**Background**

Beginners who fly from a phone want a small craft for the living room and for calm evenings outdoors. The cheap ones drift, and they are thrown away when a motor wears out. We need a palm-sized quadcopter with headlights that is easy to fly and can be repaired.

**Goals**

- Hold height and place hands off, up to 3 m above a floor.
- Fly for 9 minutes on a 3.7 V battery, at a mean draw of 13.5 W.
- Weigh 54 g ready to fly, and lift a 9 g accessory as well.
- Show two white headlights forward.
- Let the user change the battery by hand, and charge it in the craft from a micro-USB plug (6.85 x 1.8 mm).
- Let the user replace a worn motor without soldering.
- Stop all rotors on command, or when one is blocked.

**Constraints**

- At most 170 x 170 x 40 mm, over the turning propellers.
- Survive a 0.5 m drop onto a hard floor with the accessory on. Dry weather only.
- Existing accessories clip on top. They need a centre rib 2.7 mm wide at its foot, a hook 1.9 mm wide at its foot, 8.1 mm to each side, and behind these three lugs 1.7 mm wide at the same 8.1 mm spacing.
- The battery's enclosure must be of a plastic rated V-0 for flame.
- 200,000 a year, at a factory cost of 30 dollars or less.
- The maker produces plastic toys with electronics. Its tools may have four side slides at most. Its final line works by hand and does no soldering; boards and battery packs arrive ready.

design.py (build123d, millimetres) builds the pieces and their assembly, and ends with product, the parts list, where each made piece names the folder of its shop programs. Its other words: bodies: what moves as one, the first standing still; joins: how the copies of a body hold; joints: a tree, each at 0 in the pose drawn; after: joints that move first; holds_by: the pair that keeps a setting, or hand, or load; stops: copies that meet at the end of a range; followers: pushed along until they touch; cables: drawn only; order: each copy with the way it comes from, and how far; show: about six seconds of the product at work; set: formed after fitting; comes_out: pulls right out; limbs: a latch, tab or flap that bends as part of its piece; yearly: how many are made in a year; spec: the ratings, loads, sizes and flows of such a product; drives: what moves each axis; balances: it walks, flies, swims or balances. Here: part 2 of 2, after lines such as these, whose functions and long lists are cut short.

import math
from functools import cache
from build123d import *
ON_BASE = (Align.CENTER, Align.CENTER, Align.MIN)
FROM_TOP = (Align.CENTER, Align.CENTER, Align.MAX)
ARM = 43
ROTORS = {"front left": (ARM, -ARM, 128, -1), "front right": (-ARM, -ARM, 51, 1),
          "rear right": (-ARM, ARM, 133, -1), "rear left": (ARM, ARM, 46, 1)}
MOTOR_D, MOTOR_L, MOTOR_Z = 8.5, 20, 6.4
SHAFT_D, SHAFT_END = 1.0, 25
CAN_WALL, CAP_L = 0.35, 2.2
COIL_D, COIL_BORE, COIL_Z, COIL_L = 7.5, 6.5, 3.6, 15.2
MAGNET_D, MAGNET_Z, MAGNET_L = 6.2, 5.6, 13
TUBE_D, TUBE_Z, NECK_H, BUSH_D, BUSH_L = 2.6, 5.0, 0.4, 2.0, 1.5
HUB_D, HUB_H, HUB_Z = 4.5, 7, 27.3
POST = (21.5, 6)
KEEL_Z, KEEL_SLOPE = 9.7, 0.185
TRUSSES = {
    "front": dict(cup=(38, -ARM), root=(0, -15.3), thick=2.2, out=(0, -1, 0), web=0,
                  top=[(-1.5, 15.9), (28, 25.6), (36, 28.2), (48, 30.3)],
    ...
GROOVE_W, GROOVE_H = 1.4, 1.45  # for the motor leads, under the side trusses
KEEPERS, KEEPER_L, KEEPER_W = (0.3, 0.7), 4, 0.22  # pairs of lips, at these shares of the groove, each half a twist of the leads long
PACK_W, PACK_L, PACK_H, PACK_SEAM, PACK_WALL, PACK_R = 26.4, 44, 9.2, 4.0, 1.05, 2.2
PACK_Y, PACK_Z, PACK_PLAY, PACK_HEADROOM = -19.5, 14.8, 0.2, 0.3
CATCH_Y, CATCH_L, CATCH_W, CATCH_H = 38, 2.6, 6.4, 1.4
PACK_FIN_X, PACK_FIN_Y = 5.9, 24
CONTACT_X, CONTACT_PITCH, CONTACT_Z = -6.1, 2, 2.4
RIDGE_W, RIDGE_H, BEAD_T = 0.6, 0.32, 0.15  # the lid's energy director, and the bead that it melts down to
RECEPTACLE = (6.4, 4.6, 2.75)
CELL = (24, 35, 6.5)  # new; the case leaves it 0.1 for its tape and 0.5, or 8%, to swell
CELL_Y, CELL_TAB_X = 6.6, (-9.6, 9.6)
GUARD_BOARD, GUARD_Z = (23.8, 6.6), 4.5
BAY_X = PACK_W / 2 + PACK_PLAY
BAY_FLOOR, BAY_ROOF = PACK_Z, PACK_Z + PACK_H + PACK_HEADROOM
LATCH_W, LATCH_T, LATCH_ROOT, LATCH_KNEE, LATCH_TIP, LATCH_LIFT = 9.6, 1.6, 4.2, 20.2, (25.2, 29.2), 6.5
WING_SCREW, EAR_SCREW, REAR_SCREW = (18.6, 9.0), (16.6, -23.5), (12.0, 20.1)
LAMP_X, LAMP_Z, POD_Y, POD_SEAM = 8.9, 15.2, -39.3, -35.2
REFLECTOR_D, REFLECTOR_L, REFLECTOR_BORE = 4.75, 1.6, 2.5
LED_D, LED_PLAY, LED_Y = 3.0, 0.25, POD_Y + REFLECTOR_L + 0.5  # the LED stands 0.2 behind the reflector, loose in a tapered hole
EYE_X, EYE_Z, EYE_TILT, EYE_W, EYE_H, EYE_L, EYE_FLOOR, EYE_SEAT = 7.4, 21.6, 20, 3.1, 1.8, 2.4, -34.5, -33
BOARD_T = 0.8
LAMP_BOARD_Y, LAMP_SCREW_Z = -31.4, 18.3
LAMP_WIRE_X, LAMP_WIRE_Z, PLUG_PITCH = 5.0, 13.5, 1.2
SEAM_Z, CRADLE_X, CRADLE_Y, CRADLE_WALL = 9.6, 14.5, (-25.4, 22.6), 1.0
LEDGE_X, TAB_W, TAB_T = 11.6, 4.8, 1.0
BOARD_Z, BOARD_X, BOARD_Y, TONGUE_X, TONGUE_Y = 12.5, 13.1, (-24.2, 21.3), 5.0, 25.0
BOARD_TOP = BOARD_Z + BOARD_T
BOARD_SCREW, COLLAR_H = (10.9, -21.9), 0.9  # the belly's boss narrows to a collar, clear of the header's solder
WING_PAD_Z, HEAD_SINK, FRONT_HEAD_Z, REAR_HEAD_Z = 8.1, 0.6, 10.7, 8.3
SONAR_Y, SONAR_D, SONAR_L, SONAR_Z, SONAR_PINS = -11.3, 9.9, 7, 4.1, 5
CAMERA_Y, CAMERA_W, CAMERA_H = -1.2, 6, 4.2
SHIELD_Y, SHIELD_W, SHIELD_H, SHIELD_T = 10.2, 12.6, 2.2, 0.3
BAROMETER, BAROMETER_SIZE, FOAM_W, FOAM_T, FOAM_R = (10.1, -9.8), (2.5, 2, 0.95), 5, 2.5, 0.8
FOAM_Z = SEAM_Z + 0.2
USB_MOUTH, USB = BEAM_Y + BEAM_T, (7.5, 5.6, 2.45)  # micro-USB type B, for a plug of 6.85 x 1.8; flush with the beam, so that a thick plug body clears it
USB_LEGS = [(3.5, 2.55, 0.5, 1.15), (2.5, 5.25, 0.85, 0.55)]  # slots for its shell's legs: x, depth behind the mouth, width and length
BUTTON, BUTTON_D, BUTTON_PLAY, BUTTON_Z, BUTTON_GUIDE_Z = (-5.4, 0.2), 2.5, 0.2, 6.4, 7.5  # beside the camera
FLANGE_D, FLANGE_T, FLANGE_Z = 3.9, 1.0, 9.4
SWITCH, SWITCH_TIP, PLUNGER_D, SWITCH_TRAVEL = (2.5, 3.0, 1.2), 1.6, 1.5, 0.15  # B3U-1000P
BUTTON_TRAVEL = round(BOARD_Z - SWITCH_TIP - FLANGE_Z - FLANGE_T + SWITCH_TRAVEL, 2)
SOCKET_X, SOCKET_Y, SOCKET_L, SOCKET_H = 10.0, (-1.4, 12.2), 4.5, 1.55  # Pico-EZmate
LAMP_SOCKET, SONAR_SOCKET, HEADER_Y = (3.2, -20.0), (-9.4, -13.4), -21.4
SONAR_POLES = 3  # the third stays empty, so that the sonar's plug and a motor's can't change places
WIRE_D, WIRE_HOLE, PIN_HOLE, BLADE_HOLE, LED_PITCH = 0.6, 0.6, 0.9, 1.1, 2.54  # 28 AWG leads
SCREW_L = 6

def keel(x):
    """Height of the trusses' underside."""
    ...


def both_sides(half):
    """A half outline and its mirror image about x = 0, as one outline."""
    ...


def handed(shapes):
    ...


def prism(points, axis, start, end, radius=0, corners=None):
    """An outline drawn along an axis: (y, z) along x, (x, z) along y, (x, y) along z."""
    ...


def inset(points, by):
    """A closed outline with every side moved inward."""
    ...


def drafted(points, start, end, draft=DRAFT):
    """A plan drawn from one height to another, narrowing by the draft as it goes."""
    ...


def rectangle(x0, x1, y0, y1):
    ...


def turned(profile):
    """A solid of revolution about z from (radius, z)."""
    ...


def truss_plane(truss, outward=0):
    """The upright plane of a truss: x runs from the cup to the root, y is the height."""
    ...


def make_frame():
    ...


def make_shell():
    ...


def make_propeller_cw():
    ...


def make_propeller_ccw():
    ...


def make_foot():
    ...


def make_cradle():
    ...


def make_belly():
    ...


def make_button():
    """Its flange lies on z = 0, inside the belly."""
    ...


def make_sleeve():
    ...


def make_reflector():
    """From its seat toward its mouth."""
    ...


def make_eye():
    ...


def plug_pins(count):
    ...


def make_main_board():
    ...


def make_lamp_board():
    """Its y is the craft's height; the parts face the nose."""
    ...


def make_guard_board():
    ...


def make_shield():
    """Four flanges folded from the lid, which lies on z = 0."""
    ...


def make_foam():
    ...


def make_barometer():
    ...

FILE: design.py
@cache
def make_socket(pins):
    """Its mouth looks along +y; the plug drops in from above."""
    width = (pins + 1.5) * PLUG_PITCH
    with BuildPart() as socket:
        Box(width, SOCKET_L, SOCKET_H, align=ON_BASE)
        with Locations((0, 0.25, 0.2)):
            Box(width - 1.2, SOCKET_L - 1.1, SOCKET_H, align=ON_BASE, mode=Mode.SUBTRACT)
        with Locations((0, SOCKET_L / 2, 0.65)):
            Box(width - 2, 1, SOCKET_H, align=ON_BASE, mode=Mode.SUBTRACT)  # way for the leads
        with Locations((PLUG_PITCH / 2, -SOCKET_L / 2 + 0.9, 0.2)):
            Box(0.5, 0.6, SOCKET_H - 0.2, align=ON_BASE)  # key
    return socket.part


@cache
def make_plug(pins):
    width = (pins + 1.5) * PLUG_PITCH - 1.2
    with BuildPart() as plug:
        with Locations((0, 0.25, 0.2)):
            Box(width + 0.02, SOCKET_L - 1.08, SOCKET_H - 0.2, align=ON_BASE)
        with Locations((PLUG_PITCH / 2, -SOCKET_L / 2 + 0.9, 0)):
            Box(0.6, 0.7, 2, align=ON_BASE, mode=Mode.SUBTRACT)  # keyway
    return plug.part


@cache
def make_usb_socket():
    """Micro-USB type B; its mouth is at y = 0."""
    width, length, height = USB
    shell = both_sides([(width / 2, 0), (width / 2, height - 1), (width / 2 - 0.9, height)])
    with BuildPart() as socket:
        add(prism(shell, "y", -length, 0, 0.3))
        add(prism(inset(shell, 0.29), "y", -3.6, 0.1), mode=Mode.SUBTRACT)
        add(prism(rectangle(-2.5, 2.5, 0.55, 1.15), "y", -3.7, -0.7))
        for x, depth, across, along in USB_LEGS:
            with Locations((x, -depth, 0.25), (-x, -depth, 0.25)):
                Box(across - 0.3, along - 0.3, BOARD_T + 0.2, align=FROM_TOP)
    return socket.part


@cache
def make_header():
    """Three blades for the pack, pointing to +y."""
    blade_z = PACK_Z + CONTACT_Z - BOARD_TOP
    with BuildPart() as header:
        Box(6, 2.6, blade_z + 1.4, align=ON_BASE)
        with GridLocations(CONTACT_PITCH, 0, 3, 1):
            Cylinder(BLADE_HOLE / 2 - 0.1, BOARD_T + 0.6, align=FROM_TOP)
            add(prism([(1, blade_z - 0.9), (5, blade_z - 0.9), (5.4, blade_z - 0.5), (5.4, blade_z + 0.5), (5, blade_z + 0.9), (1, blade_z + 0.9)], "x", -0.2, 0.2))
    return header.part


@cache
def make_receptacle():
    """In the pack's coordinates, about the middle contact."""
    with BuildPart() as receptacle:
        with Locations((0, 0, PACK_WALL)):
            Box(*RECEPTACLE, align=(Align.CENTER, Align.MIN, Align.MIN))
        with Locations((0, 0, CONTACT_Z)):
            with GridLocations(CONTACT_PITCH, 0, 3, 1):
                Box(0.44, 8, 2.2, mode=Mode.SUBTRACT)
                add(prism([(-0.7, -0.01), (0.7, -0.01), (0.2, 0.6), (-0.2, 0.6)], "z", -1.1, 1.1), mode=Mode.SUBTRACT)
    return receptacle.part


@cache
def make_switch():
    with BuildPart() as switch:
        Box(*SWITCH, align=ON_BASE)
        with Locations((0, 0, SWITCH[2])):
            Hole(PLUNGER_D / 2 + 0.04, 0.6 + SWITCH_TRAVEL)
    return switch.part


@cache
def make_switch_actuator():
    with BuildPart() as actuator:
        with Locations((0, 0, SWITCH_TIP)):
            Cylinder(PLUNGER_D / 2, SWITCH_TIP - SWITCH[2] + 0.6, align=FROM_TOP)
    return actuator.part


@cache
def make_camera():
    with BuildPart() as camera:
        Box(CAMERA_W, CAMERA_W, 2.4, align=ON_BASE)
        add(turned([(0, 2), (2.3, 2), (2.3, CAMERA_H - 0.9), (1.6, CAMERA_H), (0.9, CAMERA_H), (0.6, CAMERA_H - 0.3), (0, CAMERA_H - 0.2)]))
    return camera.part


@cache
def make_sonar():
    """It floats in its soft sleeve, clear of the board; its two leads start on the tabs at its back."""
    face = BOARD_Z - SONAR_Z
    with BuildPart() as sonar:
        with Locations((0, 0, face)):
            Cylinder(SONAR_D / 2, SONAR_L, align=FROM_TOP)
        chamfer(sonar.edges().sort_by(Axis.Z)[-1], 0.3)
        with BuildSketch(Plane.XY.offset(face)):  # mesh
            with Locations(*[(i, j) for i in range(-3, 4) for j in range(-3, 4) if math.hypot(i, j) < 3.7]):
                Rectangle(0.7, 0.7)
        extrude(amount=-0.3, mode=Mode.SUBTRACT)
        with Locations(*[(side * SONAR_PINS / 2, 0, face - SONAR_L) for side in (1, -1)]):
            Box(1.2, 0.8, 0.3, align=FROM_TOP)
    return sonar.part


@cache
def make_headlight():
    """Flat-topped 3 mm LED on its two legs."""
    face = LAMP_BOARD_Y - LED_Y
    with BuildPart() as led:
        add(turned([(0, face - 4.6), (LED_D / 2 + 0.4, face - 4.6), (LED_D / 2 + 0.4, face - 3.6), (LED_D / 2, face - 3.6), (LED_D / 2, face - 0.3), (LED_D / 2 - 0.3, face), (0, face)]))
        with Locations(*[(0, up * LED_PITCH / 2, face - 4.6) for up in (1, -1)]):
            Box(0.5, 0.5, face - 4.6 + BOARD_T + 0.6, align=FROM_TOP)
    return led.part


@cache
def make_screw():
    with BuildPart() as screw:
        add(turned([(0, -SCREW_L), (0.15, -SCREW_L), (0.7, 1.12 - SCREW_L), (0.7, 0), (1.35, 0), (1.35, 0.65), (0.95, 1.16), (0, 1.16)]))
        with Locations((0, 0, 1.16)):
            Box(1.4, 0.35, 1.2, mode=Mode.SUBTRACT)
            Box(0.35, 1.4, 1.2, mode=Mode.SUBTRACT)
    return screw.part


# ---------------------------------------------------------------- battery pack

def pack_half(height, wall=0.0):
    """A tray drawn from the seam, upward or downward; with a wall, the room inside it."""
    with BuildPart() as tray:
        with BuildSketch(Plane.XY.offset(PACK_SEAM)):
            with Locations((0, PACK_L / 2)):
                RectangleRounded(PACK_W - 2 * wall, PACK_L - 2 * wall, PACK_R - wall)
        extrude(amount=height - math.copysign(wall, height), taper=1.2)
        fillet(tray.faces().sort_by(Axis.Z)[-1 if height > 0 else 0].edges(), 0.25 if wall else 0.9)
    return tray.part


def pack_tongues():
    """They reach from the lid into the base, and locate the halves for the ultrasonic weld. Both lower edges are chamfered, for the base and for the cell."""
    inner, low, high = PACK_WALL + 0.05, PACK_SEAM - 1.2, PACK_H - PACK_WALL / 2
    section = [(1.0, low + 0.3), (0.85, low), (0.15, low), (0, low + 0.3), (0, PACK_SEAM + BEAD_T), (-0.4, PACK_SEAM + BEAD_T), (-0.4, high), (1.05, high)]
    side = prism([(PACK_W / 2 - inner - u, z) for u, z in section], "y", 2.3, 4.3)
    ends = [prism([(y + way * u, z) for u, z in section], "x", x - 1.5, x + 1.5) for x, y, way in ((2, inner, 1), (-7, PACK_L - inner, -1), (7, PACK_L - inner, -1))]
    return [*handed([side]), *ends]


def weld_ridge(melted):
    """Round the lid's rim, but for the receptacle's notch: the energy director as it is moulded, or the bead of the same section that it melts down to."""
    rim, bead = PACK_SEAM + BEAD_T, (RIDGE_W + 0.05) * RIDGE_H / 2 / BEAD_T
    with BuildPart() as ridge:
        with BuildSketch(Plane.XY.offset(rim)):
            with Locations((0, PACK_L / 2)):
                for way, mode in ((1, Mode.ADD), (-1, Mode.SUBTRACT)):
                    grow = way * (bead if melted else RIDGE_W) - PACK_WALL
                    RectangleRounded(PACK_W + grow, PACK_L + grow, PACK_R + grow / 2, mode=mode)
        extrude(amount=-BEAD_T if melted else -RIDGE_H)
        if not melted:
            chamfer(ridge.faces().sort_by(Axis.Z)[0].edges(), RIDGE_H - 0.02, RIDGE_W / 2 - 0.02)
        add(receptacle_notch(), mode=Mode.SUBTRACT)
    return ridge.part


def receptacle_notch():
    return prism(rectangle(CONTACT_X - RECEPTACLE[0] / 2 - 0.05, CONTACT_X + RECEPTACLE[0] / 2 + 0.05, -1, 2), "z", PACK_WALL, PACK_SEAM + 1)


@cache
def make_pack_base():
    behind = RECEPTACLE[1] + BOARD_T + 0.05
    with BuildPart() as base:
        add(pack_half(-PACK_SEAM))
        add(pack_half(-PACK_SEAM, PACK_WALL), mode=Mode.SUBTRACT)
        add(receptacle_notch(), mode=Mode.SUBTRACT)
        add(drafted(rectangle(-7, 7, behind, behind + 1.1), PACK_WALL - 0.1, PACK_WALL + 1.6))  # takes the push of the blades
    return base.part


@cache
def pack_lid(welded):
    top, sunk = PACK_H + CATCH_H, PACK_H - 0.3
    with BuildPart() as lid:
        add(pack_half(PACK_H - PACK_SEAM))
        # triangle that the latch catches, two fins that stop on the bulkhead, and the lip to pull by
        ramp = prism([(CATCH_Y - CATCH_L, sunk), (CATCH_Y - CATCH_L, PACK_H + 0.1), (CATCH_Y - 0.6, top), (CATCH_Y, top), (CATCH_Y, sunk)], "x", -5, 5)
        add(ramp & prism(both_sides([(0.3, CATCH_Y - CATCH_L), (CATCH_W / 2, CATCH_Y - 0.3), (CATCH_W / 2, CATCH_Y)]), "z", 0, top))
        add(handed([prism([(PACK_FIN_Y, sunk), (PACK_FIN_Y, top), (PACK_FIN_Y + 1.5, top), (PACK_FIN_Y + 2.7, sunk)], "x", PACK_FIN_X - 0.45, PACK_FIN_X + 0.45)]))
        add(prism(both_sides([(5.8, sunk - 0.5), (5.4, PACK_H), (4, top)]), "y", PACK_L - 1.3, PACK_L - 0.2))
        add(pack_half(PACK_H - PACK_SEAM, PACK_WALL), mode=Mode.SUBTRACT)
        split(bisect_by=Plane.XY.offset(PACK_SEAM + BEAD_T))  # the weld leaves a fine groove round the seam
        add([weld_ridge(welded), *pack_tongues()])
    return lid.part


def make_pack_lid():
    return pack_lid(True)


@cache
def make_cell():
    width, length, height = CELL
    with BuildPart() as cell:
        with Locations((0, CELL_Y, PACK_WALL)):
            Box(width, length, height, align=(Align.CENTER, Align.MIN, Align.MIN))
        fillet(cell.edges(), 1.2)
        with Locations(*[(x, RECEPTACLE[1] + BOARD_T, GUARD_Z) for x in CELL_TAB_X]):
            Box(2.4, 1.4, 2.4, align=(Align.CENTER, Align.MIN, Align.CENTER))  # folded tabs
    return cell.part


# ---------------------------------------------------------------- coreless motor

def ring(outer, bore, z, length):
    with BuildPart() as part:
        with Locations((0, 0, z)):
            Cylinder(outer / 2, length, align=ON_BASE)
            Cylinder(bore / 2, length, align=ON_BASE, mode=Mode.SUBTRACT)
    return part.part


@cache
def make_motor_can():
    inner, top = MOTOR_D / 2 - CAN_WALL, MOTOR_L + NECK_H
    with BuildPart() as can:
        with BuildSketch(Plane.XZ) as section:
            Polygon((inner, 0), (MOTOR_D / 2 - 0.15, 0), (MOTOR_D / 2, 0.3), (MOTOR_D / 2, MOTOR_L), (TUBE_D / 2, MOTOR_L), (TUBE_D / 2, top), (BUSH_D / 2, top), (BUSH_D / 2, TUBE_Z),
                    (TUBE_D / 2, TUBE_Z), (TUBE_D / 2, MOTOR_L - 0.5), (inner, MOTOR_L - 0.5), align=None)
            fillet(section.vertices().group_by(Axis.X)[-1].sort_by(Axis.Y)[-1], 0.4)
        revolve(axis=Axis.Z)
    return can.part


@cache
def make_motor_cap():
    """End cap with the thrust seat and two wire brushes."""
    with BuildPart() as cap:
        Cylinder(MOTOR_D / 2 - CAN_WALL, CAP_L + 0.8, align=ON_BASE)
        with Locations((0, 0, 0.9)):
            Cylinder(2.9, CAP_L, align=ON_BASE, mode=Mode.SUBTRACT)
        with Locations((0, 0, CAP_L)):
            with PolarLocations(0.92, 2):
                Box(0.2, 4, 0.6, align=(Align.CENTER, Align.MIN, Align.CENTER))
        Cylinder(MOTOR_D / 2 - CAN_WALL, CAP_L + 0.8, align=ON_BASE, mode=Mode.INTERSECT)
    return cap.part


@cache
def make_motor_shaft():
    """Shaft with its commutator, the coil's hub and the thrust washer."""
    r = SHAFT_D / 2
    with BuildPart() as shaft:
        add(turned([(0, 0.93), (r, 1.1), (r, 1.4), (0.8, 1.4), (0.8, COIL_Z), (COIL_BORE / 2, COIL_Z), (COIL_BORE / 2, COIL_Z + 0.9), (0.95, COIL_Z + 0.9), (0.95, TUBE_Z - 0.05),
                    (r, TUBE_Z - 0.05), (r, SHAFT_END - 0.15), (r - 0.15, SHAFT_END), (0, SHAFT_END)]))
    return shaft.part


def make_motor_coil():
    return ring(COIL_D, COIL_BORE, COIL_Z, COIL_L)


def make_motor_magnet():
    return ring(MAGNET_D, TUBE_D, MAGNET_Z, MAGNET_L)


def make_motor_bush():
    return ring(BUSH_D, SHAFT_D + 0.04, 0, BUSH_L)


# ---------------------------------------------------------------- places and leads

def under_board(x, y, turn=0):
    return Location((x, y, BOARD_Z)) * Rot(0, 0, turn) * Rot(0, 180, 0)


def facing_nose(x, y, z, turn=0):
    return Location((x, y, z)) * Rot(90, 0, 0) * Rot(0, 0, turn)


def motor_socket_place(x, y):
    return under_board(math.copysign(SOCKET_X, x), SOCKET_Y[y > 0], 180 * (y > 0))


def motor_lead(x, y, strand):
    """Out of the end cap, through the cup's slit, along the groove under the side truss, through the wing and into its plug."""
    side, way = math.copysign(1, x), -math.copysign(1, y)
    truss = TRUSSES["rear side" if y > 0 else "front side"]
    plane, length = truss_plane(truss), math.dist(truss["cup"], truss["root"])
    along, inward = plane.x_dir, plane.z_dir * -math.copysign(1, plane.z_dir.X)
    rise = KEEL_SLOPE * -along.X
    gap = strand * WIRE_D / 2
    at = lambda s, z: plane.origin + along * s + inward * gap + Vector(0, 0, z)
    in_slit = lambda r, z: Vector(ARM - gap, y + way * r, z)
    groove, slope = keel(ARM) + GROOVE_H / 2, along + Vector(0, 0, rise)
    wing_y, wing_z = POST[1] - way * (WIRE_D + gap), SEAM_Z + 0.9
    mouth = SOCKET_Y[y > 0] + way * (SOCKET_L / 2 - 0.3)
    points = [(in_slit(1.5, MOTOR_Z), Vector(0, 0, -1)), (in_slit(3.3, MOTOR_Z - 1.8), Vector(0, way, 0)), (at(1.2, keel(ARM)), along + Vector(0, 0, 0.5)), (at(5, groove + rise * 5), slope),
              *[(at(share * length, groove + 0.2 + rise * share * length), slope) for share in KEEPERS], (at(length - 1.4, groove + rise * (length - 1.4)), slope),
              (Vector(POST[0] - 2.2, wing_y, wing_z), Vector(-1, 0, 0)), (Vector(BAY_X, wing_y, wing_z + 0.2), Vector(-1, 0, 0.1)),
              (Vector(SOCKET_X + strand * PLUG_PITCH / 2, mouth, BOARD_Z - 1), Vector(0, -way, 0))]
    return [["frame", [side * p.X, p.Y, p.Z], [side * d.X, d.Y, d.Z]] for p, d in points]


def lamp_lead(pin):
    x = LAMP_SOCKET[0] + pin
    return [["frame", [x, LAMP_SOCKET[1] - SOCKET_L / 2 + 0.3, BOARD_Z - 1], [0, -1, 0]], ["frame", [x + 0.7, CRADLE_Y[0], BOARD_Z - 0.55], [0.3, -1, 0.2]],
            ["frame", [LAMP_WIRE_X + pin, LAMP_BOARD_Y + BOARD_T, LAMP_WIRE_Z], [0, -1, 0]]]


def sonar_lead(strand):
    """From its plug, in a loop round the can that lets the belly be held off for plugging, to a tab."""
    x, y = SONAR_SOCKET
    loop, back = SONAR_D / 2 + 1.1 - strand * (WIRE_D / 2 + 0.03), SONAR_Z + SONAR_L + WIRE_D / 2
    points = [((x + plug_pins(SONAR_POLES)[strand > 0], y + SOCKET_L / 2 - 0.3, BOARD_Z - 1), (0, 1, 0)), ((0, SONAR_Y + loop, back - 0.4), (1, 0, 0)), ((loop + 0.6, SONAR_Y + 0.5, back), (0, -1, 0)),
              ((4, SONAR_Y - 1.5 + strand * 0.7, back + 0.1), (-1, 0, 0)), ((strand * SONAR_PINS / 2, SONAR_Y - 0.3, back + 0.1), (-1, 0.5, 0))]
    return [["frame", list(point), list(way)] for point, way in points]


TORQUE_PER_AMP, IDLE_AMPS, LIMIT_AMPS = 0.00072, 0.1, 2.4  # N m; the main board holds each motor to the limit
MOTOR = "brushed coreless motor 8520, 3.7 V 7 W, 13300 rpm/V, 0.52 ohm, 1 mm shaft"
SMALL_SOCKET, SMALL_PLUG = "Pico-EZmate socket 78171-0002, 2 poles, 3 A", "Pico-EZmate keyed plug 78172-0002, 2 poles, 3 A"
SWITCH_UNIT = "tactile switch B3U-1000P, 12 V 50 mA, 1.5 N, with return spring"
RED, BLACK = "#d9201c plastic", "black plastic"
UP, DOWN, FORE, AFT = [0, 0, 1], [0, 0, -1], [0, -1, 0], [0, 1, 0]
FOUR = range(1, 5)
PROPELLERS = ["Propeller CW-1", "Propeller CCW-1", "Propeller CW-2", "Propeller CCW-2"]
PACK = ["Pack base-1", "Pack lid-1", "Cell-1", "Protection board-1", "Pack receptacle-1"]
UNDER_BOARD = ["USB socket-1", "Camera-1", "Barometer-1", "Shield-1", "Lamp socket-1", "Sonar socket-1", *[f"Motor socket-{k}" for k in FOUR]]
TURN = 1440

def motor_parts(k):
    return [f"Motor {part}-{k}" for part in ("can", "cap", "magnet", "shaft", "coil")] + [f"Motor bush-{2 * k - 1}", f"Motor bush-{2 * k}"]


product = {
    "name": "Mini quadcopter with headlights",
    "yearly": 200000,
    "pieces": {
        "Frame": {"folder": "frame", "material": "PA6", "finish": BLACK},
        "Cradle": {"folder": "cradle", "material": "PA6", "finish": BLACK},
        "Nose shell": {"folder": "nose_shell", "material": "PC-ABS", "finish": RED},
        "Belly": {"folder": "belly", "material": "PC-ABS", "finish": RED},
        "Button": {"folder": "button", "material": "PC-ABS", "finish": RED},
        "Propeller CW": {"folder": "propeller_cw", "material": "PA6", "finish": "#fdc824 plastic"},
        "Propeller CCW": {"folder": "propeller_ccw", "material": "PA6", "finish": "#fdc824 plastic"},
        "Foot": {"folder": "foot", "material": "TPE", "finish": "black rubber"},
        "Eye": {"folder": "eye", "material": "PC", "finish": "#c4e61e plastic"},
        "Reflector": {"folder": "reflector", "material": "ABS", "finish": "chrome"},
        "Sonar sleeve": {"folder": "sonar_sleeve", "material": "TPE", "finish": "black rubber"},
        "Barometer foam": {"folder": "barometer_foam", "material": "foam", "finish": "dark grey foam"},
        "Shield": {"folder": "shield", "material": "nickel silver", "finish": "nickel"},
        "Main board": {"folder": "main_board", "material": "FR4", "finish": "green"},
        "Lamp board": {"folder": "lamp_board", "material": "FR4", "finish": "black"},
        "Protection board": {"folder": "protection_board", "material": "FR4", "finish": "green"},
        "Pack base": {"folder": "pack_base", "material": "PC-ABS V0", "finish": BLACK},
        "Pack lid": {"folder": "pack_lid", "material": "PC-ABS V0", "finish": BLACK, "set": True},
        "Cell": {"bought": "lithium-polymer pouch cell 652435, 3.7 V 550 mAh, 20C discharge, 3C fast charge", "finish": "aluminium", "grams": 11.5},
        "Pack receptacle": {"bought": "battery blade receptacle, 3 poles at 2 mm, 10 A", "finish": BLACK, "grams": 0.15},
        "Battery header": {"bought": "battery blade header, 3 poles at 2 mm, 10 A", "finish": BLACK, "grams": 0.2},
        "Motor can": {"bought": MOTOR, "finish": "chrome", "material": "steel", "grams": 1.7},
        "Motor cap": {"bought": MOTOR, "finish": "white plastic", "grams": 0.15},
        "Motor magnet": {"bought": MOTOR, "finish": "nickel", "grams": 2.2},
        "Motor bush": {"bought": MOTOR, "finish": "bronze", "material": "sintered bronze", "grams": 0.03},
        "Motor shaft": {"bought": MOTOR, "finish": "stainless steel", "material": "stainless steel 420", "grams": 0.2},
        "Motor coil": {"bought": MOTOR, "finish": "copper", "grams": 0.6},
        "Motor socket": {"bought": SMALL_SOCKET, "finish": BLACK, "grams": 0.03},
        "Motor plug": {"bought": SMALL_PLUG, "finish": "white plastic", "grams": 0.02},
        "Sonar socket": {"bought": "Pico-EZmate socket 78171-0003, 3 poles, 2 A", "finish": BLACK, "grams": 0.04},
        "Sonar plug": {"bought": "Pico-EZmate keyed plug 78172-0003, 3 poles, 2 A", "finish": "white plastic", "grams": 0.03},
        "Lamp socket": {"bought": "Pico-EZmate socket 78171-0004, 4 poles, 2 A", "finish": BLACK, "grams": 0.05},
        "Lamp plug": {"bought": "Pico-EZmate keyed plug 78172-0004, 4 poles, 2 A", "finish": "white plastic", "grams": 0.04},
        "USB socket": {"bought": "micro-USB type B socket 10118194-0001LF, four through-hole legs, 5 V 1.8 A", "finish": "stainless steel", "grams": 0.25},
        "Switch": {"bought": SWITCH_UNIT, "finish": "stainless steel", "grams": 0.02},
        "Switch actuator": {"bought": SWITCH_UNIT, "finish": BLACK, "grams": 0.005},
        "Camera": {"bought": "reflowable VGA camera module, 640 x 480, 60 frames a second, 2.5 V", "finish": BLACK, "grams": 0.2},
        "Sonar": {"bought": "ultrasonic transducer 40 kHz, 10 mm, open type, 20 V, with leads", "finish": "aluminium", "grams": 0.6},
        "Barometer": {"bought": "barometric pressure sensor BMP280, 2.5 V", "finish": "stainless steel", "grams": 0.01},
        "Headlight": {"bought": "white LED 3 mm, flat top, 3 V 20 mA", "finish": "#fff0b4 plastic", "grams": 0.1},
        "Screw": {"bought": f"TAPPING 1.4x{SCREW_L}"},
    },
    "bodies": {
        "frame": ["Frame-1"],
        **{f"{name} rotor": [f"Motor shaft-{k}", f"Motor coil-{k}", prop] for k, name, prop in zip(FOUR, ROTORS, PROPELLERS)},
        "pack": PACK,
        "button": ["Button-1"],
        "plunger": ["Switch actuator-1"],
    },
    "joins": [
        *[[f"Motor can-{k}", "Frame-1", "press"] for k in FOUR],
        *[[prop, f"Motor shaft-{k}", "press"] for k, prop in zip(FOUR, PROPELLERS)],
        *[[f"Foot-{k}", "Frame-1", "snap"] for k in FOUR],
        *[[f"{part}-{k}", "Nose shell-1", "glue"] for part in ("Eye", "Reflector") for k in (1, 2)],
        *[[f"Headlight-{k}", "Lamp board-1", "solder"] for k in (1, 2)],
        *[[part, "Main board-1", "solder"] for part in (*UNDER_BOARD, "Switch-1", "Battery header-1")],
        # plugs hold by their own friction locks, and come off by hand
        *[[f"Motor plug-{k}", f"Motor socket-{k}", "press"] for k in FOUR],
        *[[f"{part} plug-1", f"{part} socket-1", "press"] for part in ("Lamp", "Sonar")],
        ["Main board-1", "Cradle-1", "snap"],
        ["Barometer foam-1", "Belly-1", "glue"],  # its bare face, squeezed by 30%, lies on the sensor's port
        *[["Sonar sleeve-1", part, "press"] for part in ("Belly-1", "Sonar-1")],
        ["Pack receptacle-1", "Protection board-1", "solder"],
        ["Cell-1", "Protection board-1", "solder"],
        ["Cell-1", "Pack base-1", "glue"],  # double-sided tape
        ["Pack lid-1", "Pack base-1", "weld"],  # ultrasonic: the ridge on the lid's rim melts down to a bead
    ],
    "joints": [
        *[{"name": name, "type": "hinge", "on": "frame", "moves": f"{name} rotor", "at": [x, y, HUB_Z], "axis": UP} for name, (x, y, _, _) in ROTORS.items()],
        {"name": "pack", "type": "slide", "on": "frame", "moves": "pack", "at": [0, PACK_Y, PACK_Z], "axis": AFT, "range": [0, PACK_L + 4],
         "after": {"latch": LATCH_LIFT}, "comes_out": True, "holds_by": ["latch", "Pack lid-1"]},
        {"name": "button", "type": "slide", "on": "frame", "moves": "button", "at": [*BUTTON, FLANGE_Z], "axis": UP, "range": [0, BUTTON_TRAVEL], "holds_by": "hand"},
        {"name": "switch", "type": "slide", "on": "frame", "moves": "plunger", "at": [*BUTTON, BOARD_Z - SWITCH_TIP], "axis": UP, "range": [0, SWITCH_TRAVEL]},
    ],
    # The button runs 0.5 free before it meets the switch, so that no stack of tolerances holds the switch down.
    "followers": [{"joint": "switch", "between": ["Switch actuator-1", "Button-1"], "toward": -1}],
    "limbs": [{"name": "latch", "of": "Frame-1", "box": [[-LATCH_W / 2 - 0.3, LATCH_ROOT + 0.8, BAY_ROOF - 0.8], [LATCH_W / 2 + 0.3, LATCH_TIP[0] + 0.5, LATCH_TIP[1] + 1.5]],
               "at": [0, LATCH_ROOT + 0.8, BAY_ROOF + LATCH_T / 2], "axis": [1, 0, 0], "range": [0, LATCH_LIFT]}],
    "stops": [{"joint": "pack", "at": 0, "between": ["Pack lid-1", "Frame-1"]},
              {"joint": "button", "at": 0, "between": ["Button-1", "Belly-1"]},
              {"joint": "button", "at": BUTTON_TRAVEL, "between": ["Button-1", "Switch actuator-1"]},
              {"joint": "switch", "at": SWITCH_TRAVEL, "between": ["Switch actuator-1", "Switch-1"]}],
    # Direct drive. A rotor gives 15 gf at 16,000 rpm, 0.8 mN m and 1.2 A (the hover), and 28 gf at 22,000 rpm, 1.5 mN m and 2.2 A.
    # With 0.11 ohm in each motor's leads, plug, MOSFET and shunt, and 0.09 in the pack, full duty reaches 22,000 rpm from a cell at 3.85 V (112 gf in all),
    # 21,400 from 3.7 V (106 gf, 1.8 times the weight) and 20,600 from 3.5 V (98 gf). The peak is what the current limit lets through.
    "drives": [{"joint": name, "by": [f"Motor can-{k}", f"Motor shaft-{k}"], "rated": 0.0015, "peak": round(TORQUE_PER_AMP * (LIMIT_AMPS - IDLE_AMPS), 5),
                "speed": 22000 * 6, "brake": False} for k, name in zip(FOUR, ROTORS)],
    "balances": True,
    # Rails: VBAT, 3.7 V, 9 A at full thrust and 10 A at most, from the cell (11 A) through a 10 A fuse, its protection MOSFETs (which open at 12 to 23 A) and the 10 A blades;
    #   VBUS, 5 V, from the USB socket: 0.5 A, of which the charger makes 0.4 A for the cell; from a wall supply 1.4 A, and 1.4 A (2.6C) for the cell; a TVS array guards its data lines;
    #   SYS, 0.3 A, from the cell through a MOSFET, or from VBUS through a diode while a cable is in;
    #   2.5 V, 0.3 A of 2, from a step-down converter on SYS, which has headroom when full thrust pulls a spent cell to 2.75 V; 3.1 V, 10 mA, for the USB pins alone.
    # Motors: each on VBAT, by a 5 A MOSFET with a 3 A flyback diode, through a 3 A plug and two 28 AWG leads: red or white on pin 1 to VBAT, blue or black on pin 2 to the MOSFET.
    #   A shunt and a comparator end each pulse at 2.4 A, at the start and in a stall too. No brakes or encoders.
    # Headlights and eyes: on VBAT, 55 mA, by three small MOSFETs, through the four lamp leads.
    # Camera, barometer, inertial sensor and radio: on 2.5 V, on the main board, read by the processor.
    # Sonar: through its two leads and a three-pole plug; a coil on 2.5 V pulses it to about 20 V, and its amplifier has a filtered supply and a ground of its own.
    # Stop: on the radio's emergency command, the button, or a motor that stays at its limit (a blocked rotor), the processor takes the gate drive away;
    #   pull-downs hold the MOSFETs off in reset. The button switches the craft on, and off: the converter then stops, and under 10 uA flow.
    # Each motor's two leads are twisted once in 8 mm, so that they lie flat across each pair of lips; they are drawn side by side
    "cables": [
        *[{"d": WIRE_D, "finish": colour, "through": motor_lead(x, y, strand)}
          for x, y, _, hand in ROTORS.values() for strand, colour in zip((hand, -hand), ("white plastic", BLACK) if hand > 0 else ("red plastic", "blue plastic"))],
        *[{"d": WIRE_D, "finish": f"{colour} plastic", "through": lamp_lead(pin)} for pin, colour in zip(plug_pins(4), ("red", "white", "orange", "green"))],
        *[{"d": WIRE_D, "finish": colour, "through": sonar_lead(strand)} for strand, colour in ((-1, BLACK), (1, "red plastic"))],
    ],
    "order": [
        {"put": ["Frame-1"]},
        {"group": "nose", "steps": [
            {"put": ["Nose shell-1"]},
            {"group": "lamps", "steps": [{"put": ["Lamp board-1"]}, {"put": ["Headlight-1", "Headlight-2"], "from": FORE, "travel": 6}]},
            {"put": ["@lamps"], "from": AFT, "travel": 65},
            {"put": ["Cradle-1"], "from": AFT, "travel": 58},
            {"put": ["Screw-5"], "from": AFT, "travel": 62},
            {"put": ["Eye-1", "Eye-2", "Reflector-1", "Reflector-2"], "from": FORE, "travel": 10}]},
        {"put": ["@nose"], "from": DOWN, "travel": 32},
        {"put": ["Screw-6", "Screw-7"], "from": DOWN, "travel": 14},
        {"group": "board", "steps": [
            {"put": ["Main board-1"]},
            {"put": ["Battery header-1"], "from": UP, "travel": 5},
            {"put": UNDER_BOARD, "from": DOWN, "travel": 6},
            {"put": ["Switch-1", "Switch actuator-1"], "from": DOWN, "travel": 6}]},
        {"put": ["@board"], "from": DOWN, "travel": 22},
        # the motors follow the board, so that their leads are laid once and nothing has to pass them
        *[{"put": motor_parts(k), "from": UP, "travel": 14} for k in FOUR],
        {"put": [f"Foot-{k}" for k in FOUR], "from": DOWN, "travel": 6},
        # the plugs come on their leads, with the motors, the lamp board and the sonar, and are only mated here
        {"put": ["Lamp plug-1", "Sonar plug-1", *[f"Motor plug-{k}" for k in FOUR]], "from": DOWN, "travel": 14},
        {"group": "belly", "steps": [
            {"put": ["Belly-1"]},
            {"put": ["Sonar sleeve-1", "Barometer foam-1", "Button-1"], "from": UP, "travel": 10},
            {"put": ["Sonar-1"], "from": UP, "travel": 12}]},
        {"put": ["@belly"], "from": DOWN, "travel": 14},
        {"put": [f"Screw-{k}" for k in (*FOUR, 8, 9)], "from": DOWN, "travel": 20},
        {"put": PROPELLERS, "from": UP, "travel": 8},
        {"group": "pack", "steps": [
            {"put": ["Pack base-1"]},
            {"group": "cell", "steps": [{"put": ["Protection board-1"]}, {"put": ["Pack receptacle-1"], "from": FORE, "travel": 5}, {"put": ["Cell-1"], "from": AFT, "travel": 5}]},
            {"put": ["@cell"], "from": UP, "travel": 8},
            {"put": ["Pack lid-1"], "from": UP, "travel": 8}]},
        {"put": ["@pack"], "from": AFT, "travel": 70},
    ],
    "show": [
        {"move": {"button": BUTTON_TRAVEL}, "seconds": 0.3},
        {"move": {"button": 0}, "seconds": 0.3},
        {"light": True, "seconds": 0.6},
        {"move": {name: hand * TURN // 2 for name, (_, _, _, hand) in ROTORS.items()}, "seconds": 1.5},
        {"move": {name: hand * 3 * TURN for name, (_, _, _, hand) in ROTORS.items()}, "seconds": 3.5, "steady": True},
    ],
    "spec": {"size": [None, None, HUB_Z + HUB_H], "grams": 54, "volts": 3.7, "watts": 13.5, "run_hours": 0.15},
}

if __name__ == "__main__":
    motors = [Location((x, y, MOTOR_Z)) for x, y, _, _ in ROTORS.values()]
    sockets = [motor_socket_place(x, y) for x, y, _, _ in ROTORS.values()]
    pack, switch, sides = Location((0, PACK_Y, PACK_Z)), under_board(*BUTTON), (1, -1)
    coil, magnet, bush = make_motor_coil(), make_motor_magnet(), make_motor_bush()
    assembly = Compound(children=[
        Location() * make_frame(),  # Frame-1
        Location() * make_shell(),  # Nose shell-1
        Location() * make_cradle(),  # Cradle-1
        Location() * make_belly(),  # Belly-1
        *[Location((x, y, 0)) * make_foot() for x, y, _, _ in ROTORS.values()],  # Foot
        *[place * make_motor_can() for place in motors],  # Motor can
        *[place * make_motor_cap() for place in motors],  # Motor cap
        *[place * magnet for place in motors],  # Motor magnet
        *[place * Pos(0, 0, z) * bush for place in motors for z in (TUBE_Z, MOTOR_L + NECK_H - BUSH_L)],  # Motor bush
        *[place * make_motor_shaft() for place in motors],  # Motor shaft
        *[place * coil for place in motors],  # Motor coil
        *[Location((x, y, HUB_Z), angle) * make_propeller_cw() for x, y, angle, hand in ROTORS.values() if hand < 0],  # Propeller CW
        *[Location((x, y, HUB_Z), angle) * make_propeller_ccw() for x, y, angle, hand in ROTORS.values() if hand > 0],  # Propeller CCW
        *[facing_nose(side * EYE_X, EYE_SEAT, EYE_Z, side * EYE_TILT) * make_eye() for side in sides],  # Eye
        *[facing_nose(side * LAMP_X, POD_Y + REFLECTOR_L + 0.3, LAMP_Z) * make_reflector() for side in sides],  # Reflector
        facing_nose(0, LAMP_BOARD_Y + BOARD_T, 0) * make_lamp_board(),  # Lamp board-1
        *[facing_nose(side * LAMP_X, LAMP_BOARD_Y, LAMP_Z) * make_headlight() for side in sides],  # Headlight
        Location((0, 0, BOARD_Z)) * make_main_board(),  # Main board-1
        Location((CONTACT_X, HEADER_Y, BOARD_TOP)) * make_header(),  # Battery header-1
        under_board(0, USB_MOUTH) * make_usb_socket(),  # USB socket-1
        under_board(0, CAMERA_Y) * make_camera(),  # Camera-1
        under_board(0, SONAR_Y) * make_sonar(),  # Sonar-1
        under_board(*BAROMETER) * make_barometer(),  # Barometer-1
        Location((*BAROMETER, FOAM_Z)) * make_foam(),  # Barometer foam-1
        Location((0, SHIELD_Y, BOARD_Z - SHIELD_H)) * make_shield(),  # Shield-1
        *[place * make_socket(2) for place in sockets],  # Motor socket
        *[place * make_plug(2) for place in sockets],  # Motor plug
        under_board(*LAMP_SOCKET, 180) * make_socket(4),  # Lamp socket-1
        under_board(*LAMP_SOCKET, 180) * make_plug(4),  # Lamp plug-1
        under_board(*SONAR_SOCKET) * make_socket(SONAR_POLES),  # Sonar socket-1
        under_board(*SONAR_SOCKET) * make_plug(SONAR_POLES),  # Sonar plug-1
        switch * make_switch(),  # Switch-1
        switch * make_switch_actuator(),  # Switch actuator-1
        Location((*BUTTON, FLANGE_Z)) * make_button(),  # Button-1
        Location((0, SONAR_Y, SONAR_Z + 0.7)) * make_sleeve(),  # Sonar sleeve-1
        *[Location((side * x, y, z), (180, 0, 0)) * make_screw() for (x, y), z in ((BOARD_SCREW, FRONT_HEAD_Z), (WING_SCREW, WING_PAD_Z + HEAD_SINK)) for side in sides],  # Screw
        Location((0, LAMP_BOARD_Y + BOARD_T + TAB_T, LAMP_SCREW_Z), (-90, 0, 0)) * make_screw(),  # Screw-5
        *[Location((side * EAR_SCREW[0], EAR_SCREW[1], SEAM_Z), (180, 0, 0)) * make_screw() for side in sides],  # Screw
        *[Location((side * REAR_SCREW[0], REAR_SCREW[1], REAR_HEAD_Z), (180, 0, 0)) * make_screw() for side in sides],  # Screw
        pack * make_pack_base(),  # Pack base-1
        pack * make_pack_lid(),  # Pack lid-1
        pack * make_cell(),  # Cell-1
        pack * facing_nose(0, RECEPTACLE[1] + BOARD_T, GUARD_Z) * make_guard_board(),  # Protection board-1
        pack * Pos(CONTACT_X, 0, 0) * make_receptacle(),  # Pack receptacle-1
    ])
